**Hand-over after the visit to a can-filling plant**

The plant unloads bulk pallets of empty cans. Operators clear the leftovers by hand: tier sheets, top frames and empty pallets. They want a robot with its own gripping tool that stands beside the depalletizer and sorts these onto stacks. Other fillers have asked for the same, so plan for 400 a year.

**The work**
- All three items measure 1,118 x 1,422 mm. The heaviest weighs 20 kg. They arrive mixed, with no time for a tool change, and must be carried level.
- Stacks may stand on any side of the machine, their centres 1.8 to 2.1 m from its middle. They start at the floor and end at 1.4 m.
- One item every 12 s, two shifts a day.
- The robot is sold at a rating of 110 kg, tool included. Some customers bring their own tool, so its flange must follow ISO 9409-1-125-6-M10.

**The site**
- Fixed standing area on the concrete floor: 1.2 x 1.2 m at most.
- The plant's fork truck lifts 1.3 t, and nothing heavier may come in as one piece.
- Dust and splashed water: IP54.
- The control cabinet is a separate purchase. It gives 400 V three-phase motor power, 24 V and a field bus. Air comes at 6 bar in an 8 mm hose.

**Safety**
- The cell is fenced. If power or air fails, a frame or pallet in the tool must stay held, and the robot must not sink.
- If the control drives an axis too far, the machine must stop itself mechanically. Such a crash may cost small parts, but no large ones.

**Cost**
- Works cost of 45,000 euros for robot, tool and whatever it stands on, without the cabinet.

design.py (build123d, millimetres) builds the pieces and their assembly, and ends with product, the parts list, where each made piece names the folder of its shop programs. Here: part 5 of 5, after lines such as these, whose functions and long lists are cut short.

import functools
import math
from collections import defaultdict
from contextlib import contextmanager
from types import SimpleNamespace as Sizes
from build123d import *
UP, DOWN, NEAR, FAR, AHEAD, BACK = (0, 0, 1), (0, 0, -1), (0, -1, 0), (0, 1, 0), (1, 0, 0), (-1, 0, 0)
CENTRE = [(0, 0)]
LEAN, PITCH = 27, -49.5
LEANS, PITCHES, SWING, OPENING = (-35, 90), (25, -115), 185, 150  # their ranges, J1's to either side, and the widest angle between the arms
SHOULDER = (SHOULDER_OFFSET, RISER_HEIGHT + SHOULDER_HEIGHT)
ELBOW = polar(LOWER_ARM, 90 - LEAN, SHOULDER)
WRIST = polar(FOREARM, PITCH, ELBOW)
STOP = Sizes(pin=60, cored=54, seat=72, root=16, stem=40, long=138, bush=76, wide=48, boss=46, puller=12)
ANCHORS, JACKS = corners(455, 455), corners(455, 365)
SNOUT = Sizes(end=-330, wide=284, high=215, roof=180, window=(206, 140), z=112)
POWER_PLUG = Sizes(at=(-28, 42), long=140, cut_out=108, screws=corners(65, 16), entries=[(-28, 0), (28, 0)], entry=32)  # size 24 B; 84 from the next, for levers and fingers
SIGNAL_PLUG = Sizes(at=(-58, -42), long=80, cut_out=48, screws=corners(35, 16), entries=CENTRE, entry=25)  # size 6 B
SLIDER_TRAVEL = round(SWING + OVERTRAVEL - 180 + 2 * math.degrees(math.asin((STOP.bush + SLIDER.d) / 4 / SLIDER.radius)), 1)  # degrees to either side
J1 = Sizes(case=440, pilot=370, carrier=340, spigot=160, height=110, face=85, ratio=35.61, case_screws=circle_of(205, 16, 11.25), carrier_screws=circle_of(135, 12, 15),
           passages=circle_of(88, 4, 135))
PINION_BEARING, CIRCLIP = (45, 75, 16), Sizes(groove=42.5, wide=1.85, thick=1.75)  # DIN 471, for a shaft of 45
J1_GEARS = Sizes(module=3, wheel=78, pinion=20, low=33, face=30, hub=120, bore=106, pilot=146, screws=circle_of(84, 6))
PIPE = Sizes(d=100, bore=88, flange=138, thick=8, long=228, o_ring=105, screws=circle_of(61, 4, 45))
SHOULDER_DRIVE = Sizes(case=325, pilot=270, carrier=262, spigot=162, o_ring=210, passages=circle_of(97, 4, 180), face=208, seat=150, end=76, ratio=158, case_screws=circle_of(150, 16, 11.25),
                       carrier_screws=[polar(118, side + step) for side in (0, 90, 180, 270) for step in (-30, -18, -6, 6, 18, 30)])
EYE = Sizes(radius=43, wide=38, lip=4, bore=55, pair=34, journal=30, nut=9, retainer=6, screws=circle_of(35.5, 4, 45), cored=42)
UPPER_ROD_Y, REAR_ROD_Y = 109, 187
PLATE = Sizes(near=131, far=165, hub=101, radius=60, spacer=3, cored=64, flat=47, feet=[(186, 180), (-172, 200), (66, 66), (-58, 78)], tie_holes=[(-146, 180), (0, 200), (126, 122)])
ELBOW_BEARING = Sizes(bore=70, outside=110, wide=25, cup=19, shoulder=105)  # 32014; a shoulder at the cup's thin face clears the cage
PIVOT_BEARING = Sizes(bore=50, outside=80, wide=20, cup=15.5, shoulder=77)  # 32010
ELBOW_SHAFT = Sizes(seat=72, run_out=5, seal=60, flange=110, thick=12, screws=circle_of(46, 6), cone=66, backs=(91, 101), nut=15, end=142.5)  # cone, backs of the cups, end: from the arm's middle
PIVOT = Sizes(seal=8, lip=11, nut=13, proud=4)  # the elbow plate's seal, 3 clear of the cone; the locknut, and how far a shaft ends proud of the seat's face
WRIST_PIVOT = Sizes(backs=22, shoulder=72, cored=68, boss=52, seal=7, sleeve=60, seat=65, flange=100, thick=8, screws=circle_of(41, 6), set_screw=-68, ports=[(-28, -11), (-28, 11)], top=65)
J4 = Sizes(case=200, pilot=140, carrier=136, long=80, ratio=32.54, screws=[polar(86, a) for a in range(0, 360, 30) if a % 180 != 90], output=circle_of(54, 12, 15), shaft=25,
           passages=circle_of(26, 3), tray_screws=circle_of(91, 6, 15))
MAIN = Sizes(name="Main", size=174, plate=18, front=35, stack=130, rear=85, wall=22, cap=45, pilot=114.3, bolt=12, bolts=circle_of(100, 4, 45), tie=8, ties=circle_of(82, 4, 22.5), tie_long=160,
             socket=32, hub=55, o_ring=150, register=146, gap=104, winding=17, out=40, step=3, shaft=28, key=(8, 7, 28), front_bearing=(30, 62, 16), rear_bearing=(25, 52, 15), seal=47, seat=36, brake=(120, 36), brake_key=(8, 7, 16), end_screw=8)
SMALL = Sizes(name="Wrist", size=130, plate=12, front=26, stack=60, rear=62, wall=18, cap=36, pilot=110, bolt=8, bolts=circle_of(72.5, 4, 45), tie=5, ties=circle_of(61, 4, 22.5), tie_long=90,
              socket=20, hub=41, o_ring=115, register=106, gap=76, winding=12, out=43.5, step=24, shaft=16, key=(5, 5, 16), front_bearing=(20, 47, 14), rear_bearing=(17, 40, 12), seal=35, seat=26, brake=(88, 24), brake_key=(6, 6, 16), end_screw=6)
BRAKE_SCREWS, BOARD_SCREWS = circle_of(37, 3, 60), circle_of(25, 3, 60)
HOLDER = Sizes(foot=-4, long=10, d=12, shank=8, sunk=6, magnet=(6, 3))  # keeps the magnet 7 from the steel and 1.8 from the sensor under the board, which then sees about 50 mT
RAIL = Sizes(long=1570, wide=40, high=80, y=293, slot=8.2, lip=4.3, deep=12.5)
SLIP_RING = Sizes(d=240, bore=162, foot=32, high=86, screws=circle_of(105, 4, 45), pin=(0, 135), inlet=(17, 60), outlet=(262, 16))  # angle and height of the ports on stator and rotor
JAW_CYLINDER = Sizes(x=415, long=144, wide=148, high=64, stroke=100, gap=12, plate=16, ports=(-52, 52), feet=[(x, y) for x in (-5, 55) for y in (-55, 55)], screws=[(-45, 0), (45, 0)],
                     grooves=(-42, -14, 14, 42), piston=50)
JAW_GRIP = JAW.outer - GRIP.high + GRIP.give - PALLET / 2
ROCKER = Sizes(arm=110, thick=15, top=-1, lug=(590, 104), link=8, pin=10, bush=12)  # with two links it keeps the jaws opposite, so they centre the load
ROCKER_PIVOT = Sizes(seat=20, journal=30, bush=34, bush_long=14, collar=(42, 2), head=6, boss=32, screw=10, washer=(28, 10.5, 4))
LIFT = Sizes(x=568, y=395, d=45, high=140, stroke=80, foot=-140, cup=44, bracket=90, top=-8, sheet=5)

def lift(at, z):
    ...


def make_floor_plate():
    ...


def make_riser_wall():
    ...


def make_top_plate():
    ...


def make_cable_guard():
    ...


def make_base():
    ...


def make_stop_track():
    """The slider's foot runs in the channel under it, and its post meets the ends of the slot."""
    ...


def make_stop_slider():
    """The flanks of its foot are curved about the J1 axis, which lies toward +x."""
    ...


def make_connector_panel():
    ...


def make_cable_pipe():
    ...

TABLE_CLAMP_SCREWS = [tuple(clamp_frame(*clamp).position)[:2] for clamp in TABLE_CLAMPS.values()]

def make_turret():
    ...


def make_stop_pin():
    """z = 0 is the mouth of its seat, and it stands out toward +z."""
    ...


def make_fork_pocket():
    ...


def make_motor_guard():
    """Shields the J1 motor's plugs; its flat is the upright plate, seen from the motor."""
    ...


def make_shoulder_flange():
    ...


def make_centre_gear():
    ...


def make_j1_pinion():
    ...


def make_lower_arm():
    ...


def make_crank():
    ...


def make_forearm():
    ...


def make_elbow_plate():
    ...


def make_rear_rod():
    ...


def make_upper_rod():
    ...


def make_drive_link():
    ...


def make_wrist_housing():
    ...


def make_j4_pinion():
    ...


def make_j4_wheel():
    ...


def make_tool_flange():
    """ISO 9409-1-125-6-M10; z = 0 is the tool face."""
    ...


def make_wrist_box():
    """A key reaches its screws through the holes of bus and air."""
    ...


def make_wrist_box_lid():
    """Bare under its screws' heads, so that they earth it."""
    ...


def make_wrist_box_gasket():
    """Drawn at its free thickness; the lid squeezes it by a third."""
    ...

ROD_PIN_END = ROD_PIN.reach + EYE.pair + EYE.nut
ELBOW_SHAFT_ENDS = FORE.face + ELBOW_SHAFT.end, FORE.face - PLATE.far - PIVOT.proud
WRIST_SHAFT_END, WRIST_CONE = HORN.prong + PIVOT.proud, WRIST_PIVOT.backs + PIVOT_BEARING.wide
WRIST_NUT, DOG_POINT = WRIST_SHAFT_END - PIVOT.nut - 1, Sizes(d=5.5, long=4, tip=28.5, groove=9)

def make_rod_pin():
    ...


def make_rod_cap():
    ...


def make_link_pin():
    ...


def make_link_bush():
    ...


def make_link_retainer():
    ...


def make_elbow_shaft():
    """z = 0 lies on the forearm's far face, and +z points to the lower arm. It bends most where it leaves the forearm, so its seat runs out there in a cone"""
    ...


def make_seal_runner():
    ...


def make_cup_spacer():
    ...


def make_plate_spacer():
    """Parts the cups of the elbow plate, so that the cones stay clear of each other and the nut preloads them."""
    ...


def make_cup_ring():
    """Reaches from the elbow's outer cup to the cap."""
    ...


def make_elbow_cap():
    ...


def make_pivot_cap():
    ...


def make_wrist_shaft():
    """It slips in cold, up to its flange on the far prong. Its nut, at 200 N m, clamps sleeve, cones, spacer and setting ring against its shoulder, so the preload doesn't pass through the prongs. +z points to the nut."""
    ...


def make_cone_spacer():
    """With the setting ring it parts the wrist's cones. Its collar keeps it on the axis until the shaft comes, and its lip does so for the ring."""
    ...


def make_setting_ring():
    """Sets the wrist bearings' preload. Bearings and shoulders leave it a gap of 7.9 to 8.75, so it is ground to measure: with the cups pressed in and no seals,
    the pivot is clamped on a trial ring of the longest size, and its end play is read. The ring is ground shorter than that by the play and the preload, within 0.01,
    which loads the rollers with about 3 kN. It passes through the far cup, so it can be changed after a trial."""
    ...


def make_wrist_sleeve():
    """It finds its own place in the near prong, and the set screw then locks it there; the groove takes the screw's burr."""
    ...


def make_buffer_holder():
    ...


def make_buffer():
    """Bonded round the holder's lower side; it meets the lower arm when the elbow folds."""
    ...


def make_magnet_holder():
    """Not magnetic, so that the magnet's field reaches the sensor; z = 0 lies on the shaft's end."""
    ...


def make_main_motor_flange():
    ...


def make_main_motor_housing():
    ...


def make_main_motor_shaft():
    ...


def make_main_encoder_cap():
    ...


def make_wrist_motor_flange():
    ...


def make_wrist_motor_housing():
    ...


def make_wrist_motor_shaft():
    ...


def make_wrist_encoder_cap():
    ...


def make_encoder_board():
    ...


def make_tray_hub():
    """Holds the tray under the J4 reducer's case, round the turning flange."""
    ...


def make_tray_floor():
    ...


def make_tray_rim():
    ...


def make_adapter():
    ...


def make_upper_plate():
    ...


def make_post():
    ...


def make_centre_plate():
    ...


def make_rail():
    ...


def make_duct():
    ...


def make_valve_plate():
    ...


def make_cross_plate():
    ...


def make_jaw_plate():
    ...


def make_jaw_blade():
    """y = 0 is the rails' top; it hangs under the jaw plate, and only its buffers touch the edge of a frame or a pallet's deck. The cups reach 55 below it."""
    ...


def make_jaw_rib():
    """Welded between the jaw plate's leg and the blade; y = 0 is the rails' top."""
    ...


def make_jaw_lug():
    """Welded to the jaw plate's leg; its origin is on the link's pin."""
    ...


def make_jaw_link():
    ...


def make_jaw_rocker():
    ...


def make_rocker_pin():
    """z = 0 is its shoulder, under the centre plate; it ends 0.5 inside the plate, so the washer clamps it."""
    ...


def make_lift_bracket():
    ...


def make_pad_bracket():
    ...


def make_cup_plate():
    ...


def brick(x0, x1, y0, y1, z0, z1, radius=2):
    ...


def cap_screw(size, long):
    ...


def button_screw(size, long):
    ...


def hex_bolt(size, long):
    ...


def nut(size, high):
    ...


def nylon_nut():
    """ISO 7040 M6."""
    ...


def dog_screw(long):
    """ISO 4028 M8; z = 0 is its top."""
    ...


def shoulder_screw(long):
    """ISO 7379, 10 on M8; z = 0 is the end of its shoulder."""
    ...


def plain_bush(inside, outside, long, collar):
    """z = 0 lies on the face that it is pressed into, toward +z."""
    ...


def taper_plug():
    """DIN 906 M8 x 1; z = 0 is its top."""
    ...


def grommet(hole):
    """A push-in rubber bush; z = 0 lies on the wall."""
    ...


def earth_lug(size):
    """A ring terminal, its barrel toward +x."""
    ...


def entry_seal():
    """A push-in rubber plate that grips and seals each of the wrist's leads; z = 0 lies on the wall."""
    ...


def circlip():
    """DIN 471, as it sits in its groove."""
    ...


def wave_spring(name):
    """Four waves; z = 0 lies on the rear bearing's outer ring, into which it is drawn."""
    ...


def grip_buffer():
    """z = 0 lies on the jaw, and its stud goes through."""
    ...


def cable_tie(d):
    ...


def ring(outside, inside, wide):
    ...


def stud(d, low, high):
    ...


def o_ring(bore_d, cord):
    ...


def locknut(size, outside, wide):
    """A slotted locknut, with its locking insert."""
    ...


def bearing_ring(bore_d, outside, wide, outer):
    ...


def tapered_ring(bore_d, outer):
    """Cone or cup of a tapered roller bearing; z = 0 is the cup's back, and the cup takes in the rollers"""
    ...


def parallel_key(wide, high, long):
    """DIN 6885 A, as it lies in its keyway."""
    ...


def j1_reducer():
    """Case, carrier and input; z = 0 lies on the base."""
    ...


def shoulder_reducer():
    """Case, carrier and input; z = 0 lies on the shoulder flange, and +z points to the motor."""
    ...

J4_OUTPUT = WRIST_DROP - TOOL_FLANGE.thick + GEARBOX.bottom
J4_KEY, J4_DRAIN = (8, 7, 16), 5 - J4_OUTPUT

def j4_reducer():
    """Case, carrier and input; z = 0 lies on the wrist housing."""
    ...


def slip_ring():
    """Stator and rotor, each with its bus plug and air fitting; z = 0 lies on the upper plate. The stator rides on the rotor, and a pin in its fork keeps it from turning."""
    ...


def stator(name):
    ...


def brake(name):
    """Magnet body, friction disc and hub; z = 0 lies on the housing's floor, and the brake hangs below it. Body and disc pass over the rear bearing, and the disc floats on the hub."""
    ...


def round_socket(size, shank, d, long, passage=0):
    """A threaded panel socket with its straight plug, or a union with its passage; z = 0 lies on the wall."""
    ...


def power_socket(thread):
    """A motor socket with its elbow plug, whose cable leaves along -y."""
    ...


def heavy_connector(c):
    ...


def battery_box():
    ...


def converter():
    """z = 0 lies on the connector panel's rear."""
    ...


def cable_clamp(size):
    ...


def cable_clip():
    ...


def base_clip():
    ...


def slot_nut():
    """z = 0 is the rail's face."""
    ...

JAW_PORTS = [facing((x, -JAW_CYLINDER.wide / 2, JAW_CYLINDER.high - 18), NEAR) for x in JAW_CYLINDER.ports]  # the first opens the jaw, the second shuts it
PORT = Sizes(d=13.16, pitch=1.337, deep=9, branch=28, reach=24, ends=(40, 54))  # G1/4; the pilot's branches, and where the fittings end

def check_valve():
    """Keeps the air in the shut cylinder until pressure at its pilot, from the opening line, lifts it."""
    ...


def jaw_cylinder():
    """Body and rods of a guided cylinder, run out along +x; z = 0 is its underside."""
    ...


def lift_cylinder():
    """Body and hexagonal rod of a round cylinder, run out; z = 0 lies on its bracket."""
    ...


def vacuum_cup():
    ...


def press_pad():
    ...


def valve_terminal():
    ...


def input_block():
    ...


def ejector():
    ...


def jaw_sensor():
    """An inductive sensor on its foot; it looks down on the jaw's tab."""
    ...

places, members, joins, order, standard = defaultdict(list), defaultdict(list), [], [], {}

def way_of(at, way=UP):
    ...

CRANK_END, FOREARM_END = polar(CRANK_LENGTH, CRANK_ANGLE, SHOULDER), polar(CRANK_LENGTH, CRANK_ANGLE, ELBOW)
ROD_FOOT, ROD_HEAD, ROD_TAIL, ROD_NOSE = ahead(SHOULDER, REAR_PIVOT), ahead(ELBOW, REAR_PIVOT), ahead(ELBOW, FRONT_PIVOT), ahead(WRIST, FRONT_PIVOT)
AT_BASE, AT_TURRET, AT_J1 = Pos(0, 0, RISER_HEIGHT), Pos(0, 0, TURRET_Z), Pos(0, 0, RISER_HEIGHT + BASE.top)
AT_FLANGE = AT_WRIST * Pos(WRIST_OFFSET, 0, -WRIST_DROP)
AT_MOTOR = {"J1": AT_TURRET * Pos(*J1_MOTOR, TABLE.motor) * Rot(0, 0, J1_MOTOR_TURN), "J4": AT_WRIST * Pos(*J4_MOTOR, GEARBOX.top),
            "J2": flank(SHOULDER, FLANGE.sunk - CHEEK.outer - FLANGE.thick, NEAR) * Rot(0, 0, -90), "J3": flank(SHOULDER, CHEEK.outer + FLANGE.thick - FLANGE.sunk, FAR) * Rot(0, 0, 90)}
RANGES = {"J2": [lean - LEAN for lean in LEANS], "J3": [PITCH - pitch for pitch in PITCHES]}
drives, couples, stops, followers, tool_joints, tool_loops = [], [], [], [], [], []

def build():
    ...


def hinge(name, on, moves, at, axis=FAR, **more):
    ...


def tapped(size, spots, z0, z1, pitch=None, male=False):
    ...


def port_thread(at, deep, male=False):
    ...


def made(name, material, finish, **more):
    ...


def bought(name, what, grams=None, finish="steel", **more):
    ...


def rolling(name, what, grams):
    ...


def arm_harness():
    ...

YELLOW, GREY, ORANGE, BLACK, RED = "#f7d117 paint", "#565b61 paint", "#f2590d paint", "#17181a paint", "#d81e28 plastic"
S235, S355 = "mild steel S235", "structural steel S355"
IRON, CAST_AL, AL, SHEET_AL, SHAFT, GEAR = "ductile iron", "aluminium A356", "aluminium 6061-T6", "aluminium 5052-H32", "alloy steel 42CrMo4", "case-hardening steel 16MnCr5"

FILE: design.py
def catalogue():
    """Every piece: what it is made of, or what is bought."""
    d, cylinder_face = SHOULDER_DRIVE, JAW_CYLINDER.long / 2 + JAW_CYLINDER.gap + JAW_CYLINDER.stroke
    (near, far), pivot_thread = ELBOW_SHAFT_ENDS, PIVOT.nut + 2
    j1, shoulder, j4 = "hollow cycloidal reducer 440 x 117, 35.6:1, 3136 N m", "cycloidal reducer 325 x 132, 158:1, 4900 N m", "cycloidal reducer 200 x 90, 32.5:1, 490 N m"
    jaw, lifter = "guided pneumatic cylinder, bore 50, stroke 100", "round pneumatic cylinder with hexagonal rod, bore 1.5 in, stroke 80"
    feed = "through-bore slip ring 162 x 240 with rotary air union: field bus, 4 rings of 24 V 5 A, one passage for 8 mm hose at 10 bar, 100 rpm, IP65"
    entries = [
        *(made(n, S235, GREY) for n in ("Floor plate", "Riser wall", "Top plate", "Cable guard", "Connector panel")), made("Stop track", S355, GREY), made("Stop slider", SHAFT, "blackened steel"),
        made("Base", "cast iron", GREY), made("Cable pipe", "steel C45", "blackened steel"), made("Fork pocket", S235, BLACK), made("Motor guard", S355, BLACK),
        *(made(n, IRON, YELLOW) for n in ("Turret", "Shoulder flange", "Lower arm", "Crank", "Drive link", "Rear rod", "Upper rod")),
        *(made(n, CAST_AL, YELLOW) for n in ("Forearm", "Elbow plate", "Wrist housing")),
        *(made(n, GEAR, "steel") for n in ("Centre gear", "J1 pinion", "J4 pinion", "J4 wheel")),
        made("Wrist box", CAST_AL, YELLOW), made("Wrist box lid", "steel DC01", YELLOW), made("Wrist box gasket", "foam", "black rubber"), made("Tool flange", "steel C45", "blackened steel"),
        made("Rod pin", SHAFT, YELLOW, threads=tapped(30, CENTRE, ROD_PIN_END, ROD_PIN_END - EYE.nut - 1, 1.5, True)),
        made("Elbow shaft", SHAFT, "steel", threads=tapped(70, CENTRE, near, near - ELBOW_SHAFT.nut - 2.5, 2, True) + tapped(50, CENTRE, far, far + pivot_thread, 1.5, True)),
        made("Wrist shaft", SHAFT, "blackened steel", threads=tapped(50, CENTRE, WRIST_SHAFT_END, WRIST_SHAFT_END - pivot_thread - 2, 1.5, True)),
        made("Link pin", SHAFT, "blackened steel"), made("Rocker pin", SHAFT, "blackened steel"), made("Link bush", "steel C45", "blackened steel"), made("Link retainer", AL, YELLOW),
        *(made(n, "steel C45", "steel") for n in ("Seal runner", "Cup spacer", "Plate spacer", "Cup ring", "Cone spacer", "Setting ring", "Wrist sleeve")),
        made("Elbow cap", S235, "#24262e paint"), *(made(n, AL, "#24262e paint") for n in ("Pivot cap", "Rod cap", "Tray hub")),
        made("Stop pin", SHAFT, "blackened steel"), bought("Stop bush", "polyurethane spring bush 40 x 76 x 48, 90 Shore A", 190, "black rubber", material="TPU"),
        made("Buffer holder", S235, YELLOW), made("Buffer", "rubber NBR", "black rubber"),
        made("Encoder board", "FR4", "green"), made("Magnet holder", AL, "aluminium"),
        *(made(n, SHEET_AL, ORANGE) for n in ("Tray floor", "Tray rim", "Jaw plate", "Jaw blade", "Jaw rib", "Jaw lug")),
        *(made(n, AL, "aluminium") for n in ("Adapter", "Upper plate", "Post", "Centre plate", "Cross plate", "Jaw link", "Jaw rocker")),
        made("Rail", "aluminium 6063-T6", "aluminium"), made("Duct", "aluminium 6063-T6", "#a9adb2 paint"), made("Lift bracket", S355, "zinc steel"),
        made("Valve plate", S235, ORANGE), made("Pad bracket", S355, ORANGE), made("Cup plate", S355, ORANGE),
        bought("J1 case", j1, 32000, "blackened steel"), bought("J1 carrier", j1, 41000, "blackened steel", threads=tapped(16, J1.carrier_screws, 0, 30)),
        bought("J1 input", j1, 6500, threads=tapped(8, J1_GEARS.screws, J1.face + J1_GEARS.low, 100)),
        bought("Shoulder case", shoulder, 17000, "blackened steel"), bought("Shoulder carrier", shoulder, 38000, threads=tapped(12, d.carrier_screws, 0, -22)), bought("Shoulder input", shoulder, 2200),
        bought("J4 case", j4, 7000, "blackened steel", threads=tapped(6, J4.tray_screws, -J4.long, 15 - J4.long)),
        bought("J4 carrier", j4, 7000, "blackened steel", threads=tapped(8, J4.output, -J4_OUTPUT, 18 - J4_OUTPUT) + tapped(8, CENTRE, J4_DRAIN, J4_DRAIN + 12, 1)),
        bought("J4 input", j4, 600),
        rolling("Gear bearing", "ball bearing 61824, 120 x 150 x 16", 650), rolling("Pinion bearing", "ball bearing 6009, 45 x 75 x 16", 240),
        rolling("Elbow bearing", "tapered roller bearing 32014, 70 x 110 x 25", 840), rolling("Pivot bearing", "tapered roller bearing 32010, 50 x 80 x 20", 370),
        rolling("Rod bearing", "matched pair of tapered roller bearings 32006, 30 x 55 x 34", 350),
        rolling("Main front bearing", "ball bearing 6206, 30 x 62 x 16", 200), rolling("Main rear bearing", "BEARING 6205", 130),
        rolling("Wrist front bearing", "BEARING 6204", 105), rolling("Wrist rear bearing", "BEARING 6203", 65),
        *(bought(n, f"radial shaft seal {size}", grams, "black rubber", material="rubber NBR") for n, size, grams in (
            ("Pipe seal", "100 x 125 x 12", 70), ("Elbow seal", "80 x 100 x 7", 30), ("Plate seal", "60 x 72 x 8", 16), ("Wrist seal", "60 x 80 x 7", 24), ("Rod seal", "40 x 50 x 4", 5),
            ("Main shaft seal", "30 x 47 x 6", 10), ("Wrist shaft seal", "20 x 35 x 6", 6))),
        *(bought(n, "ORING " + size, finish="black rubber") for n, size in (("J1 O-ring", "380x3.5"), ("Case O-ring", "265x3.5"), ("Carrier O-ring", "195x3.5"), ("Pipe O-ring", "105x2"),
                                                                            ("Shoulder O-ring", "210x3.5"), ("O-ring 150", "150x2"), ("O-ring 115", "115x2"))),
        *(bought(n, f"push-in rubber grommet for a hole of {hole}", hole // 4, "black rubber", material="rubber NBR") for n, hole in (("Grommet", 30), ("Cheek grommet", 46), ("Pipe grommet", 88))),
        bought("Locknut KMK6", "locknut with locking insert KMK 6, M30 x 1.5", 60, threads=tapped(30, CENTRE, 0, EYE.nut, 1.5)),
        *(bought(f"Locknut M{size}", f"self-locking slotted nut with nylon insert, M{size} x {pitch}", grams, threads=tapped(size, CENTRE, 0, wide, pitch))
          for size, pitch, wide, grams in ((50, 1.5, PIVOT.nut, 150), (70, 2, ELBOW_SHAFT.nut, 300))),
        *(bought(n, "parallel key DIN 6885 A {} x {} x {}".format(*key), grams) for n, key, grams in (("Main key", MAIN.key, 11), ("Wrist key", SMALL.key, 3), ("Hub key", J4_KEY, 6), ("Brake key", SMALL.brake_key, 4))),
        bought("Encoder magnet", "NdFeB disc magnet 6 x 3, magnetised across its diameter", 0.6, "nickel"), bought("End washer", "large washer DIN 440, 6.6 x 24 x 2", 6),
        bought("Circlip", "circlip DIN 471, 45 x 1.75", 7.5, "blackened steel", material="spring steel", flexible=True),
        bought("Dowel 16x40", "ISO2338 16x40"), bought("Dowel 10x24", "ISO2338 10x24"), bought("Earth lug", "ring terminal M6, 6 mm2", 2, "tin"), bought("Earth lug M8", "ring terminal M8, 6 mm2", 2, "tin"),
        bought("Grease plug", "taper plug DIN 906 M8 x 1", 2, "blackened steel", threads=tapped(8, CENTRE, 0, -8, 1, True)),
        bought("Set screw M8x30", "set screw with dog point ISO 4028 M8 x 30", 9, "blackened steel", threads=tapped(8, CENTRE, 0, DOG_POINT.long - 30, male=True)),
        bought("Anchor stud", "resin anchor stud M20, the part above the floor", 200, "zinc steel", threads=tapped(20, CENTRE, 75, 0, male=True)),
        *(bought(n, what, finish="zinc steel") for n, what in (("Bolt M20x70", "ISO4017 M20x70"), ("Washer M20", "ISO7089 M20"), ("Nut M20", "ISO4032 M20"), ("Thin nut M20", "ISO4035 M20x1.5"),
                                                               ("Thin nut M12", "ISO4035 M12"), ("Thin nut M10", "ISO4035 M10"), ("Socket nut", "ISO4035 M12x1"),
                                                               ("Bolt M6x16", "ISO4017 M6x16"), ("Nut M10", "ISO4032 M10"), ("Nylon nut M6", "ISO7040 M6"))),
        bought("Power socket", "M23 motor socket with earthed shell and keyed elbow plug, 630 V 30 A", 160, "blackened steel", threads=tapped(20, CENTRE, 0, -13, 1.5, True)),
        bought("Signal socket", "M12 panel socket with keyed plug, 8 poles", 35, "black plastic", threads=tapped(12, CENTRE, 0, -11, 1, True)),
        bought("Air union", "bulkhead push-in union for 8 mm air hose", 30, "nickel", threads=tapped(12, CENTRE, 0, -11, 1, True)),
        bought("Main power socket", "M40 motor socket with earthed shell and keyed elbow plug, 630 V 75 A", 420, "blackened steel", threads=tapped(32, CENTRE, 0, -13, 1.5, True)),
        bought("Conduit socket", "M23 bus socket with keyed plug and conduit gland 16, IP67", 140, "nickel", threads=tapped(20, CENTRE, 0, -11, 1.5, True)),
        bought("Grease union", "push-in union for 8 mm grease hose", 30, "nickel", threads=tapped(12, CENTRE, 0, -11, 1, True)),
        bought("Grease outlet", "bulkhead union for 8 mm grease hose, with its blanking plug", 35, "nickel", threads=tapped(12, CENTRE, 0, -11, 1, True)),
        bought("Heavy connector", "modular keyed connector size 24 B with hood, 690 V: 10 contacts of 70 A, 3 of 40 A, 8 of 16 A, and earth", 950, "#8b9096 paint"),
        bought("Signal connector", "keyed connector size 6 B with hood, 42 contacts, 50 V 10 A", 420, "#8b9096 paint"),
        bought("Entry seal", "push-in cable entry plate 32 with strain relief, five leads, IP65", 12, "black rubber", material="rubber NBR"),
        bought("Battery box", "battery box with four C cells and fuse, 6 V", 420, "black plastic"),
        bought("Converter", "potted DC/DC converter on its foot, 24 V in, 5 V 0.6 A out", 35, "black plastic"),
        bought("Cable clamp", "cushioned cable clamp 26, M8", 25, YELLOW), bought("Tray clamp", "cushioned cable clamp 26, M6", 25, "black plastic"),
        bought("Cable clip", "rubber-lined pipe clip 26 with an M6 boss", 40, "zinc steel", threads=tapped(6, CENTRE, 0, 9)),
        bought("Base clip", "rubber-lined pipe clip 48 on a stand-off with an M8 stud", 150, "zinc steel", threads=tapped(8, CENTRE, 0, -12, male=True)),
        *(bought(n, f"cable tie 4.8, closed round {d}", 1, finish, material="PA6", flexible=True) for n, d, finish in (
            ("Harness tie", 22, "black plastic"), ("Loop tie", 22, "#b5b8bc plastic"), ("Conduit tie", 21, "#b5b8bc plastic"))),
        bought("Grip buffer", "rubber buffer 25 x 25 on a steel stud M6 x 18, 100 N/mm", 25, "black rubber", threads=tapped(6, CENTRE, 0, -18, male=True)),
        bought("Cylinder switch", "magnetic cylinder switch for a 4 mm groove, with its clamp screw, 24 V", 3, "black plastic"),
        bought("Slot nut", "slot nut 8, M8", 10, "zinc steel", threads=tapped(8, CENTRE, -RAIL.lip, -11.5)),
        bought("Jaw cylinder", jaw, 2800, "aluminium", threads=tapped(8, JAW_CYLINDER.feet, 0, 16) + [port_thread(JAW_PORTS[1], PORT.deep)]),
        bought("Check valve", "pilot-operated check valve G1/4 for 6 mm air hose, pilot 4 mm", 45, "nickel", threads=[port_thread(Pos(0, 0, 0), PORT.deep - 1, True)]),
        bought("Shoulder screw 10x10", "shoulder screw ISO 7379 10 x 10, M8", 22, "blackened steel", threads=tapped(8, CENTRE, 0, -13, male=True)),
        bought("Thick washer M10", "hardened washer DIN 6340, 10.5 x 28 x 4", 16, "blackened steel"),
        bought("Flanged bush", "PTFE-lined flanged plain bush 10 x 12 x 9", 3, "bronze"), bought("Rocker bush", "PTFE-lined flanged plain bush 30 x 34 x 16", 30, "bronze"),
        bought("Slip ring stator", feed, 2400, "aluminium"), bought("Slip ring rotor", feed, 3000, "aluminium", threads=tapped(8, SLIP_RING.screws, 0, 16)),
        bought("Jaw rods", jaw, 2200, threads=[{"male": False, "d": 8, "pitch": 1.25, "from": [cylinder_face + JAW_CYLINDER.plate, y, JAW_CYLINDER.high / 2],
                                                "to": [cylinder_face, y, JAW_CYLINDER.high / 2]} for y, _ in JAW_CYLINDER.screws]),
        bought("Lift cylinder", lifter, 480, "aluminium", threads=tapped(20, CENTRE, 0, -17, 1.5, True)),
        bought("Lift rod", lifter, 220, threads=tapped(8, CENTRE, LIFT.foot - LIFT.top, LIFT.foot - LIFT.top + 15)),
        bought("Vacuum cup", "bellows vacuum cup 60 on an M10 stem", 45, "#e5c417 plastic", threads=tapped(10, CENTRE, 22, 0, male=True)),
        bought("Press pad", "swivel foot 66, M12 x 83", 190, "aluminium", threads=tapped(12, CENTRE, 105, 22, male=True)),
        bought("Valve terminal", "valve terminal with six bistable 5/2 valves, two double 3/2 valves, pressure switch and bus node, for 8 mm supply hose, 24 V 12 W", 2600, "#d9dbdd plastic"),
        bought("Input block", "bus input block, ten M12 sockets, 24 V 3 W", 650, "#44474b plastic"),
        bought("Ejector", "vacuum ejector with vacuum switch, 6 bar", 140, "black plastic"), bought("Jaw sensor", "inductive sensor M18 for all metals, on its foot, 24 V", 220, ORANGE),
    ]
    for m, torque, watts, rpm, constant, stack, rotor, holding, brake_grams in ((MAIN, 30, 5500, 4000, 1.5, 16500, 7000, 35, 2400), (SMALL, 8, 2500, 4500, 1.25, 4200, 1500, 12, 900)):
        kit = f"frameless servo motor kit {m.size} x {m.stack}, 400 V {watts} W, {torque} N m at stall, {rpm} rpm at most, {constant} N m/A, with thermistor"
        brake_name, outside = f"spring-applied brake {m.brake[0]}, 24 V 30 W, {holding} N m", m.rear_bearing[1]
        entries += [made(m.name + " motor flange", CAST_AL, BLACK), made(m.name + " motor housing", CAST_AL, BLACK), made(m.name + " motor shaft", "steel C45", "steel"),
                    made(m.name + " encoder cap", "PA6-GF30", RED), bought(m.name + " stator", kit, stack, BLACK), bought(m.name + " rotor", kit, rotor),
                    bought(m.name + " brake", brake_name, brake_grams, threads=tapped(5, BRAKE_SCREWS, 0, -12)), bought(m.name + " brake disc", brake_name, brake_grams // 20),
                    bought(m.name + " brake hub", f"hexagonal brake hub {m.hub}, bore {m.front_bearing[0]} with keyway", brake_grams // 9),
                    bought(m.name + " wave spring", f"wave spring washer for a bearing of {outside}, 4.5 free, {5 * outside} N at 3", round(outside / 30, 1), material="spring steel", flexible=True)]
    return {name: entry for some in entries + [standard] for name, entry in some.items()}


if __name__ == "__main__":
    build()
    assembly = Compound(children=[
        *[at * make_floor_plate() for at in places["Floor plate"]],  # Floor plate
        *[at * make_riser_wall() for at in places["Riser wall"]],  # Riser wall
        *[at * make_cable_guard() for at in places["Cable guard"]],  # Cable guard
        *[at * make_top_plate() for at in places["Top plate"]],  # Top plate
        *[at * stud(20, 0, 75) for at in places["Anchor stud"]],  # Anchor stud
        *[at * ring(37, 21, 3) for at in places["Washer M20"]],  # Washer M20
        *[at * nut(20, 18) for at in places["Nut M20"]],  # Nut M20
        *[at * hex_bolt(20, 70) for at in places["Bolt M20x70"]],  # Bolt M20x70
        *[at * stud(16, 0, 40) for at in places["Dowel 16x40"]],  # Dowel 16x40
        *[at * make_turret() for at in places["Turret"]],  # Turret
        *[at * ring(125, 100, 12) for at in places["Pipe seal"]],  # Pipe seal
        *[at * taper_plug() for at in places["Grease plug"]],  # Grease plug
        *[at * grommet(46) for at in places["Cheek grommet"]],  # Cheek grommet
        *[at * make_stop_pin() for at in places["Stop pin"]],  # Stop pin
        *[at * ring(STOP.bush, STOP.stem, STOP.wide) for at in places["Stop bush"]],  # Stop bush
        *[at * j1_reducer()[0] for at in places["J1 case"]],  # J1 case
        *[at * j1_reducer()[1] for at in places["J1 carrier"]],  # J1 carrier
        *[at * j1_reducer()[2] for at in places["J1 input"]],  # J1 input
        *[at * o_ring(380, 3.5) for at in places["J1 O-ring"]],  # J1 O-ring
        *[at * o_ring(195, 3.5) for at in places["Carrier O-ring"]],  # Carrier O-ring
        *[at * make_centre_gear() for at in places["Centre gear"]],  # Centre gear
        *[at * cap_screw(8, 35) for at in places["Screw M8x35"]],  # Screw M8x35
        *[at * bearing_ring(120, 150, 16, False) for at in places["Gear bearing inner"]],  # Gear bearing inner
        *[at * bearing_ring(120, 150, 16, True) for at in places["Gear bearing outer"]],  # Gear bearing outer
        *[at * cap_screw(12, 60) for at in places["Screw M12x60"]],  # Screw M12x60
        *[at * make_base() for at in places["Base"]],  # Base
        *[at * make_stop_slider() for at in places["Stop slider"]],  # Stop slider
        *[at * make_stop_track() for at in places["Stop track"]],  # Stop track
        *[at * cap_screw(12, 45) for at in places["Screw M12x45"]],  # Screw M12x45
        *[at * cap_screw(16, 65) for at in places["Screw M16x65"]],  # Screw M16x65
        *[at * o_ring(PIPE.o_ring, 2) for at in places["Pipe O-ring"]],  # Pipe O-ring
        *[at * make_cable_pipe() for at in places["Cable pipe"]],  # Cable pipe
        *[at * cap_screw(6, 20) for at in places["Screw M6x20"]],  # Screw M6x20
        *[at * grommet(PIPE.bore) for at in places["Pipe grommet"]],  # Pipe grommet
        *[at * round_socket(12, 11, 16, 28, 6) for at in places["Grease union"]],  # Grease union
        *[at * base_clip() for at in places["Base clip"]],  # Base clip
        *[at * make_connector_panel() for at in places["Connector panel"]],  # Connector panel
        *[at * button_screw(6, 12) for at in places["Button M6x12"]],  # Button M6x12
        *[at * earth_lug(6) for at in places["Earth lug"]],  # Earth lug
        *[at * nylon_nut() for at in places["Nylon nut M6"]],  # Nylon nut M6
        *[at * cap_screw(6, 12) for at in places["Screw M6x12"]],  # Screw M6x12
        *[at * heavy_connector(POWER_PLUG) for at in places["Heavy connector"]],  # Heavy connector
        *[at * heavy_connector(SIGNAL_PLUG) for at in places["Signal connector"]],  # Signal connector
        *[at * battery_box() for at in places["Battery box"]],  # Battery box
        *[at * converter() for at in places["Converter"]],  # Converter
        *[at * cap_screw(4, 10) for at in places["Screw M4x10"]],  # Screw M4x10
        *[at * round_socket(12, 11, 16, 28, 6) for at in places["Air union"]],  # Air union
        *[at * round_socket(12, 11, 16, 28) for at in places["Grease outlet"]],  # Grease outlet
        *[at * make_main_motor_flange() for at in places["Main motor flange"]],  # Main motor flange
        *[at * ring(MAIN.seal, 30, 6) for at in places["Main shaft seal"]],  # Main shaft seal
        *[at * make_main_motor_shaft() for at in places["Main motor shaft"]],  # Main motor shaft
        *[at * ring(MAIN.gap - 2, MAIN.seat, MAIN.stack) for at in places["Main rotor"]],  # Main rotor

        *[at * bearing_ring(*MAIN.front_bearing, False) for at in places["Main front bearing inner"]],  # Main front bearing inner
        *[at * bearing_ring(*MAIN.front_bearing, True) for at in places["Main front bearing outer"]],  # Main front bearing outer
        *[at * parallel_key(*J4_KEY) for at in places["Hub key"]],  # Hub key
        *[at * brake("Main")[2] for at in places["Main brake hub"]],  # Main brake hub
        *[at * make_magnet_holder() for at in places["Magnet holder"]],  # Magnet holder
        *[at * stud(HOLDER.magnet[0], 0, HOLDER.magnet[1]) for at in places["Encoder magnet"]],  # Encoder magnet
        *[at * stator("Main") for at in places["Main stator"]],  # Main stator
        *[at * make_main_motor_housing() for at in places["Main motor housing"]],  # Main motor housing
        *[at * wave_spring("Main") for at in places["Main wave spring"]],  # Main wave spring
        *[at * bearing_ring(*MAIN.rear_bearing, False) for at in places["Main rear bearing inner"]],  # Main rear bearing inner
        *[at * bearing_ring(*MAIN.rear_bearing, True) for at in places["Main rear bearing outer"]],  # Main rear bearing outer
        *[at * brake("Main")[0] for at in places["Main brake"]],  # Main brake
        *[at * brake("Main")[1] for at in places["Main brake disc"]],  # Main brake disc
        *[at * cap_screw(5, 30) for at in places["Screw M5x30"]],  # Screw M5x30
        *[at * cap_screw(8, 160) for at in places["Screw M8x160"]],  # Screw M8x160
        *[at * power_socket(MAIN.socket) for at in places["Main power socket"]],  # Main power socket
        *[at * power_socket(SMALL.socket) for at in places["Power socket"]],  # Power socket
        *[at * make_encoder_board() for at in places["Encoder board"]],  # Encoder board
        *[at * cap_screw(3, 8) for at in places["Screw M3x8"]],  # Screw M3x8
        *[at * make_main_encoder_cap() for at in places["Main encoder cap"]],  # Main encoder cap
        *[at * round_socket(12, 11, 18, 48) for at in places["Signal socket"]],  # Signal socket
        *[at * nut(12, 6) for at in places["Socket nut"]],  # Socket nut
        *[at * cap_screw(4, 12) for at in places["Screw M4x12"]],  # Screw M4x12
        *[at * o_ring(MAIN.o_ring, 2) for at in places["O-ring 150"]],  # O-ring 150
        *[at * parallel_key(*MAIN.key) for at in places["Main key"]],  # Main key
        *[at * make_j1_pinion() for at in places["J1 pinion"]],  # J1 pinion
        *[at * bearing_ring(*PINION_BEARING, False) for at in places["Pinion bearing inner"]],  # Pinion bearing inner
        *[at * bearing_ring(*PINION_BEARING, True) for at in places["Pinion bearing outer"]],  # Pinion bearing outer
        *[at * circlip() for at in places["Circlip"]],  # Circlip
        *[at * cap_screw(8, 60) for at in places["Screw M8x60"]],  # Screw M8x60
        *[at * cap_screw(12, 35) for at in places["Screw M12x35"]],  # Screw M12x35
        *[at * make_motor_guard() for at in places["Motor guard"]],  # Motor guard
        *[at * hex_bolt(6, 16) for at in places["Bolt M6x16"]],  # Bolt M6x16
        *[at * make_fork_pocket() for at in places["Fork pocket"]],  # Fork pocket
        *[at * cap_screw(12, 30) for at in places["Screw M12x30"]],  # Screw M12x30
        *[at * make_lower_arm() for at in places["Lower arm"]],  # Lower arm
        *[at * shoulder_reducer()[0] for at in places["Shoulder case"]],  # Shoulder case
        *[at * shoulder_reducer()[1] for at in places["Shoulder carrier"]],  # Shoulder carrier
        *[at * shoulder_reducer()[2] for at in places["Shoulder input"]],  # Shoulder input
        *[at * o_ring(265, 3.5) for at in places["Case O-ring"]],  # Case O-ring
        *[at * o_ring(SHOULDER_DRIVE.o_ring, 3.5) for at in places["Shoulder O-ring"]],  # Shoulder O-ring
        *[at * cap_screw(12, 55) for at in places["Screw M12x55"]],  # Screw M12x55
        *[at * make_shoulder_flange() for at in places["Shoulder flange"]],  # Shoulder flange
        *[at * cap_screw(16, 40) for at in places["Screw M16x40"]],  # Screw M16x40
        *[at * cap_screw(12, 80) for at in places["Screw M12x80"]],  # Screw M12x80
        *[at * make_crank() for at in places["Crank"]],  # Crank
        *[at * cable_clip() for at in places["Cable clip"]],  # Cable clip
        *[at * ring(100, 80, 7) for at in places["Elbow seal"]],  # Elbow seal
        *[at * tapered_ring(ELBOW_BEARING.bore, False) for at in places["Elbow bearing inner"]],  # Elbow bearing inner
        *[at * tapered_ring(ELBOW_BEARING.bore, True) for at in places["Elbow bearing outer"]],  # Elbow bearing outer
        *[at * make_cup_spacer() for at in places["Cup spacer"]],  # Cup spacer
        *[at * make_forearm() for at in places["Forearm"]],  # Forearm
        *[at * make_elbow_shaft() for at in places["Elbow shaft"]],  # Elbow shaft
        *[at * cap_screw(8, 30) for at in places["Screw M8x30"]],  # Screw M8x30
        *[at * make_seal_runner() for at in places["Seal runner"]],  # Seal runner
        *[at * make_buffer_holder() for at in places["Buffer holder"]],  # Buffer holder
        *[at * make_buffer() for at in places["Buffer"]],  # Buffer
        *[at * locknut(70, 92, ELBOW_SHAFT.nut) for at in places["Locknut M70"]],  # Locknut M70
        *[at * make_cup_ring() for at in places["Cup ring"]],  # Cup ring
        *[at * make_elbow_cap() for at in places["Elbow cap"]],  # Elbow cap
        *[at * button_screw(6, 16) for at in places["Button M6x16"]],  # Button M6x16
        *[at * button_screw(6, 25) for at in places["Button M6x25"]],  # Button M6x25
        *[at * make_elbow_plate() for at in places["Elbow plate"]],  # Elbow plate
        *[at * ring(72, 60, PIVOT.seal) for at in places["Plate seal"]],  # Plate seal
        *[at * tapered_ring(PIVOT_BEARING.bore, False) for at in places["Pivot bearing inner"]],  # Pivot bearing inner
        *[at * tapered_ring(PIVOT_BEARING.bore, True) for at in places["Pivot bearing outer"]],  # Pivot bearing outer
        *[at * make_plate_spacer() for at in places["Plate spacer"]],  # Plate spacer
        *[at * locknut(50, 68, PIVOT.nut) for at in places["Locknut M50"]],  # Locknut M50
        *[at * make_pivot_cap() for at in places["Pivot cap"]],  # Pivot cap
        *[at * button_screw(5, 16) for at in places["Button M5x16"]],  # Button M5x16
        *[at * make_drive_link() for at in places["Drive link"]],  # Drive link
        *[at * ring(50, 40, EYE.lip) for at in places["Rod seal"]],  # Rod seal
        *[at * bearing_ring(EYE.journal, EYE.bore, EYE.pair, False) for at in places["Rod bearing inner"]],  # Rod bearing inner
        *[at * bearing_ring(EYE.journal, EYE.bore, EYE.pair, True) for at in places["Rod bearing outer"]],  # Rod bearing outer
        *[at * make_link_retainer() for at in places["Link retainer"]],  # Link retainer
        *[at * make_link_pin() for at in places["Link pin"]],  # Link pin
        *[at * cap_screw(6, 16) for at in places["Screw M6x16"]],  # Screw M6x16
        *[at * make_link_bush() for at in places["Link bush"]],  # Link bush
        *[at * cap_screw(10, 30) for at in places["Screw M10x30"]],  # Screw M10x30
        *[at * make_wrist_housing() for at in places["Wrist housing"]],  # Wrist housing
        *[at * j4_reducer()[0] for at in places["J4 case"]],  # J4 case
        *[at * j4_reducer()[1] for at in places["J4 carrier"]],  # J4 carrier
        *[at * j4_reducer()[2] for at in places["J4 input"]],  # J4 input
        *[at * make_j4_wheel() for at in places["J4 wheel"]],  # J4 wheel
        *[at * cap_screw(8, 45) for at in places["Screw M8x45"]],  # Screw M8x45
        *[at * make_tool_flange() for at in places["Tool flange"]],  # Tool flange
        *[at * cap_screw(8, 25) for at in places["Screw M8x25"]],  # Screw M8x25
        *[at * stud(10, 0, 24) for at in places["Dowel 10x24"]],  # Dowel 10x24
        *[at * make_wrist_motor_flange() for at in places["Wrist motor flange"]],  # Wrist motor flange
        *[at * ring(SMALL.seal, 20, 6) for at in places["Wrist shaft seal"]],  # Wrist shaft seal
        *[at * make_wrist_motor_shaft() for at in places["Wrist motor shaft"]],  # Wrist motor shaft
        *[at * ring(SMALL.gap - 2, SMALL.seat, SMALL.stack) for at in places["Wrist rotor"]],  # Wrist rotor
        *[at * bearing_ring(*SMALL.front_bearing, False) for at in places["Wrist front bearing inner"]],  # Wrist front bearing inner
        *[at * bearing_ring(*SMALL.front_bearing, True) for at in places["Wrist front bearing outer"]],  # Wrist front bearing outer
        *[at * parallel_key(*SMALL.key) for at in places["Wrist key"]],  # Wrist key
        *[at * parallel_key(*SMALL.brake_key) for at in places["Brake key"]],  # Brake key
        *[at * brake("Wrist")[2] for at in places["Wrist brake hub"]],  # Wrist brake hub
        *[at * stator("Wrist") for at in places["Wrist stator"]],  # Wrist stator
        *[at * make_wrist_motor_housing() for at in places["Wrist motor housing"]],  # Wrist motor housing
        *[at * wave_spring("Wrist") for at in places["Wrist wave spring"]],  # Wrist wave spring
        *[at * bearing_ring(*SMALL.rear_bearing, False) for at in places["Wrist rear bearing inner"]],  # Wrist rear bearing inner
        *[at * bearing_ring(*SMALL.rear_bearing, True) for at in places["Wrist rear bearing outer"]],  # Wrist rear bearing outer
        *[at * brake("Wrist")[0] for at in places["Wrist brake"]],  # Wrist brake
        *[at * brake("Wrist")[1] for at in places["Wrist brake disc"]],  # Wrist brake disc
        *[at * cap_screw(5, 25) for at in places["Screw M5x25"]],  # Screw M5x25
        *[at * cap_screw(5, 90) for at in places["Screw M5x90"]],  # Screw M5x90
        *[at * make_wrist_encoder_cap() for at in places["Wrist encoder cap"]],  # Wrist encoder cap
        *[at * o_ring(SMALL.o_ring, 2) for at in places["O-ring 115"]],  # O-ring 115
        *[at * make_j4_pinion() for at in places["J4 pinion"]],  # J4 pinion
        *[at * ring(24, 6.6, 2) for at in places["End washer"]],  # End washer
        *[at * make_wrist_shaft() for at in places["Wrist shaft"]],  # Wrist shaft
        *[at * dog_screw(30) for at in places["Set screw M8x30"]],  # Set screw M8x30
        *[at * ring(PIVOT_BEARING.outside, WRIST_PIVOT.sleeve, WRIST_PIVOT.seal) for at in places["Wrist seal"]],  # Wrist seal
        *[at * make_cone_spacer() for at in places["Cone spacer"]],  # Cone spacer
        *[at * make_setting_ring() for at in places["Setting ring"]],  # Setting ring
        *[at * make_wrist_sleeve() for at in places["Wrist sleeve"]],  # Wrist sleeve
        *[at * make_wrist_box() for at in places["Wrist box"]],  # Wrist box
        *[at * entry_seal() for at in places["Entry seal"]],  # Entry seal
        *[at * round_socket(20, 11, 28, 62) for at in places["Conduit socket"]],  # Conduit socket
        *[at * make_wrist_box_gasket() for at in places["Wrist box gasket"]],  # Wrist box gasket
        *[at * grommet(30) for at in places["Grommet"]],  # Grommet
        *[at * nut(20, 10) for at in places["Thin nut M20"]],  # Thin nut M20
        *[at * make_wrist_box_lid() for at in places["Wrist box lid"]],  # Wrist box lid
        *[at * make_rear_rod() for at in places["Rear rod"]],  # Rear rod
        *[at * make_rod_pin() for at in places["Rod pin"]],  # Rod pin
        *[at * locknut(30, 45, EYE.nut) for at in places["Locknut KMK6"]],  # Locknut KMK6
        *[at * make_rod_cap() for at in places["Rod cap"]],  # Rod cap
        *[at * cap_screw(5, 16) for at in places["Screw M5x16"]],  # Screw M5x16
        *[at * make_upper_rod() for at in places["Upper rod"]],  # Upper rod
        *[at * cable_clamp(8) for at in places["Cable clamp"]],  # Cable clamp
        *[at * earth_lug(8) for at in places["Earth lug M8"]],  # Earth lug M8
        *[at * cap_screw(8, 12) for at in places["Screw M8x12"]],  # Screw M8x12
        *[at * make_tray_hub() for at in places["Tray hub"]],  # Tray hub
        *[at * button_screw(6, 40) for at in places["Button M6x40"]],  # Button M6x40
        *[at * make_tray_floor() for at in places["Tray floor"]],  # Tray floor
        *[at * make_tray_rim() for at in places["Tray rim"]],  # Tray rim
        *[at * cable_clamp(6) for at in places["Tray clamp"]],  # Tray clamp
        *[at * make_adapter() for at in places["Adapter"]],  # Adapter
        *[at * make_rail() for at in places["Rail"]],  # Rail
        *[at * slot_nut() for at in places["Slot nut"]],  # Slot nut
        *[at * make_centre_plate() for at in places["Centre plate"]],  # Centre plate
        *[at * cap_screw(8, 20) for at in places["Screw M8x20"]],  # Screw M8x20
        *[at * make_duct() for at in places["Duct"]],  # Duct
        *[at * ejector() for at in places["Ejector"]],  # Ejector
        *[at * make_valve_plate() for at in places["Valve plate"]],  # Valve plate
        *[at * make_cross_plate() for at in places["Cross plate"]],  # Cross plate
        *[at * jaw_cylinder()[0] for at in places["Jaw cylinder"]],  # Jaw cylinder
        *[at * jaw_cylinder()[1] for at in places["Jaw rods"]],  # Jaw rods
        *[at * brick(-12, 12, -2, 2, 0, 4, 0.5) for at in places["Cylinder switch"]],  # Cylinder switch
        *[at * make_jaw_plate() for at in places["Jaw plate"]],  # Jaw plate
        *[at * make_jaw_blade() for at in places["Jaw blade"]],  # Jaw blade
        *[at * make_jaw_rib() for at in places["Jaw rib"]],  # Jaw rib
        *[at * make_jaw_lug() for at in places["Jaw lug"]],  # Jaw lug
        *[at * make_jaw_link() for at in places["Jaw link"]],  # Jaw link
        *[at * make_jaw_rocker() for at in places["Jaw rocker"]],  # Jaw rocker
        *[at * plain_bush(ROCKER.pin, ROCKER.bush, ROCKER.link, (18, 1)) for at in places["Flanged bush"]],  # Flanged bush
        *[at * plain_bush(ROCKER_PIVOT.journal, ROCKER_PIVOT.bush, ROCKER_PIVOT.bush_long, ROCKER_PIVOT.collar) for at in places["Rocker bush"]],  # Rocker bush
        *[at * shoulder_screw(10) for at in places["Shoulder screw 10x10"]],  # Shoulder screw 10x10
        *[at * make_rocker_pin() for at in places["Rocker pin"]],  # Rocker pin
        *[at * ring(*ROCKER_PIVOT.washer) for at in places["Thick washer M10"]],  # Thick washer M10
        *[at * cap_screw(10, 60) for at in places["Screw M10x60"]],  # Screw M10x60
        *[at * nut(10, 8.4) for at in places["Nut M10"]],  # Nut M10
        *[at * check_valve() for at in places["Check valve"]],  # Check valve
        *[at * grip_buffer() for at in places["Grip buffer"]],  # Grip buffer
        *[at * jaw_sensor() for at in places["Jaw sensor"]],  # Jaw sensor
        *[at * cap_screw(8, 16) for at in places["Screw M8x16"]],  # Screw M8x16
        *[at * valve_terminal() for at in places["Valve terminal"]],  # Valve terminal
        *[at * input_block() for at in places["Input block"]],  # Input block
        *[at * make_lift_bracket() for at in places["Lift bracket"]],  # Lift bracket
        *[at * make_pad_bracket() for at in places["Pad bracket"]],  # Pad bracket
        *[at * press_pad() for at in places["Press pad"]],  # Press pad
        *[at * nut(12, 6) for at in places["Thin nut M12"]],  # Thin nut M12
        *[at * lift_cylinder()[0] for at in places["Lift cylinder"]],  # Lift cylinder
        *[at * lift_cylinder()[1] for at in places["Lift rod"]],  # Lift rod
        *[at * make_cup_plate() for at in places["Cup plate"]],  # Cup plate
        *[at * vacuum_cup() for at in places["Vacuum cup"]],  # Vacuum cup
        *[at * nut(10, 5) for at in places["Thin nut M10"]],  # Thin nut M10
        *[at * make_post() for at in places["Post"]],  # Post
        *[at * cap_screw(12, 40) for at in places["Screw M12x40"]],  # Screw M12x40
        *[at * make_upper_plate() for at in places["Upper plate"]],  # Upper plate
        *[at * cap_screw(10, 130) for at in places["Screw M10x130"]],  # Screw M10x130
        *[at * slip_ring()[0] for at in places["Slip ring stator"]],  # Slip ring stator
        *[at * slip_ring()[1] for at in places["Slip ring rotor"]],  # Slip ring rotor
        *[at * cable_tie(22) for at in places["Harness tie"]],  # Harness tie
        *[at * cable_tie(22) for at in places["Loop tie"]],  # Loop tie
        *[at * cable_tie(21) for at in places["Conduit tie"]],  # Conduit tie
    ])

    product = {
        "name": "FANUC M-410iC/110 palletizing robot with dunnage tool",
        "yearly": 400,
        "pieces": catalogue(),
        "bodies": {name: members[name] for name in sorted(members, key=lambda name: name != "ground")},
        "joins": joins,  # caps, retainers, stators and the panel also lie on liquid gasket, and a bead of sealant closes the gap round the base's foot
        "joints": [
            hinge("J1", "ground", "turret", AT_TURRET, UP, range=[-SWING, SWING]),
            hinge("stop slider", "ground", "stop slider", lift(AT_BASE, SNOUT.high), UP, range=[-SLIDER_TRAVEL, SLIDER_TRAVEL]),
            # The controller also keeps lower arm and forearm 28 to 150 degrees apart, at a reach of 2403. Beyond that the forearm's buffer meets the lower arm,
            # or the crank's tail meets the stop pin in it; here each range stands alone
            hinge("J2", "turret", "lower arm", SHOULDER, range=RANGES["J2"], after={"J3": PITCH + 27, "J4": 90}),
            hinge("J3", "turret", "crank", SHOULDER, range=RANGES["J3"], after={"J2": 35 - LEAN, "J4": 90}),
            hinge("elbow", "lower arm", "forearm", ELBOW),
            hinge("drive link", "crank", "drive link", CRANK_END),
            hinge("elbow plate", "forearm", "elbow plate", (*ELBOW, PLATE.near)),
            hinge("rear rod", "turret", "rear rod", (*ROD_FOOT, REAR_ROD_Y)),
            hinge("upper rod", "elbow plate", "upper rod", (*ROD_TAIL, UPPER_ROD_Y)),
            hinge("wrist", "forearm", "wrist", WRIST),
            hinge("J4", "wrist", "tool", AT_FLANGE, UP, range=[-360, 360]),
            hinge("J1 gear", "turret", "J1 gear", AT_TURRET, UP),
            hinge("J4 gear", "wrist", "J4 gear", AT_FLANGE, UP),
            *[hinge(axis + " rotor", "wrist" if axis == "J4" else "turret", axis + " rotor", at, way_of(at)) for axis, at in AT_MOTOR.items()],
            *tool_joints,
        ],
        "loops": [
            {"between": ["drive link", "forearm"], "at": [FOREARM_END[0], 0, FOREARM_END[1]], "axis": FAR},
            {"between": ["rear rod", "elbow plate"], "at": [ROD_HEAD[0], REAR_ROD_Y, ROD_HEAD[1]], "axis": FAR},
            {"between": ["upper rod", "wrist"], "at": [ROD_NOSE[0], UPPER_ROD_Y, ROD_NOSE[1]], "axis": FAR},
            *tool_loops,
        ],
        "couples": couples,
        "followers": followers,
        "stops": stops,
        "drives": drives,
        # The rated 110 kg take in the tool, which is drawn too: 23 kg are left for a pallet
        "tools": [{"on": "Tool flange-1", "at": tuple(AT_FLANGE.position), "payload_kg": 110}],
        # Rails, all from the controller's cabinet, which holds their fuses, at the connector panel:
        #   400 V three-phase from its servo amplifiers, heavy connector: J1, J2, J3 20 A rated and 53 A for a second (70 A contacts, 16 mm cables of 6 mm2, 75 A plugs),
        #     J4 6.4 A and 20 A (40 A contacts, 9 mm cable of 1 mm2, 30 A plugs). At top speed the motors run at 3360, 3420, 3690 and 4250 rpm, against 304, 310, 334 and 321 V.
        #     Rated torque is what an axis holds all day; top speed and peak torque are for the second that a move takes, and not both at once.
        #   24 V 5 A from its brake outputs, in the same cables: the four spring-applied brakes. Its stop button and the fence's switch cut amplifiers and brakes.
        #   Earth, heavy connector: to the panel's stud, and in the same cables to each motor's socket and to the wrist box's stud; from there back to forearm and lower arm.
        #   24 V 0.1 A and four serial pairs, signal connector: the converter on the panel's rear makes 5 V 0.4 A of it for the encoder boards, which also read the thermistors,
        #     at 3.3 V and double-insulated from the windings.
        #   6 V from the battery box, only while the 5 V are off: 10 uA a board for its turn counter; the angle sensor and the line driver are then dead.
        #   24 V 2 A and the field bus, signal connector, all that the tool gets: through wrist box and slip ring to the valve terminal, on to the input block with four vacuum switches
        #     and, for each jaw, a sensor for open and a cylinder switch that answers only while the jaw stands on a load.
        #   Air at 6 bar, the union: in 8 mm hose through wrist box and slip ring to the valve terminal; a 5/2 valve for each of the six cylinders, a 3/2 valve for each of the
        #     four ejectors. If it fails, the check valves keep the jaws shut, and the terminal's pressure switch has the controller stop.
        "cables": arm_harness(),
        "order": order,
        "show": [
            {"move": {"cup 1": 80, "cup 2": 80, "cup 3": 80, "cup 4": 80, "front jaw": JAW_GRIP}, "seconds": 0.5},
            {"move": {"J2": -14, "J3": -32}, "seconds": 1},
            {"move": {"J1": 95, "J4": -185, "J2": 0, "J3": -40}, "seconds": 1.4},
            {"move": {"J2": 26, "J3": -10}, "seconds": 0.9},
            {"move": {"front jaw": 0}, "seconds": 0.3},
            {"move": {"J1": 50, "J4": -90, "J2": -10, "J3": -30}, "seconds": 1},
            {"move": {"J1": 0, "J4": 0, "J2": 0, "J3": 0, "cup 1": 0, "cup 2": 0, "cup 3": 0, "cup 4": 0}, "seconds": 1.1},
        ],
        "stands": False,  # anchored, inside the cell's fence
        "mounted": ["Floor plate-1", *[f"Anchor stud-{k + 1}" for k in range(len(ANCHORS))]],
        "spec": {"grams": 1597000, "volts": 400, "ip": 54, "mates": [["Tool flange-1", "PCD 125"]]},
    }
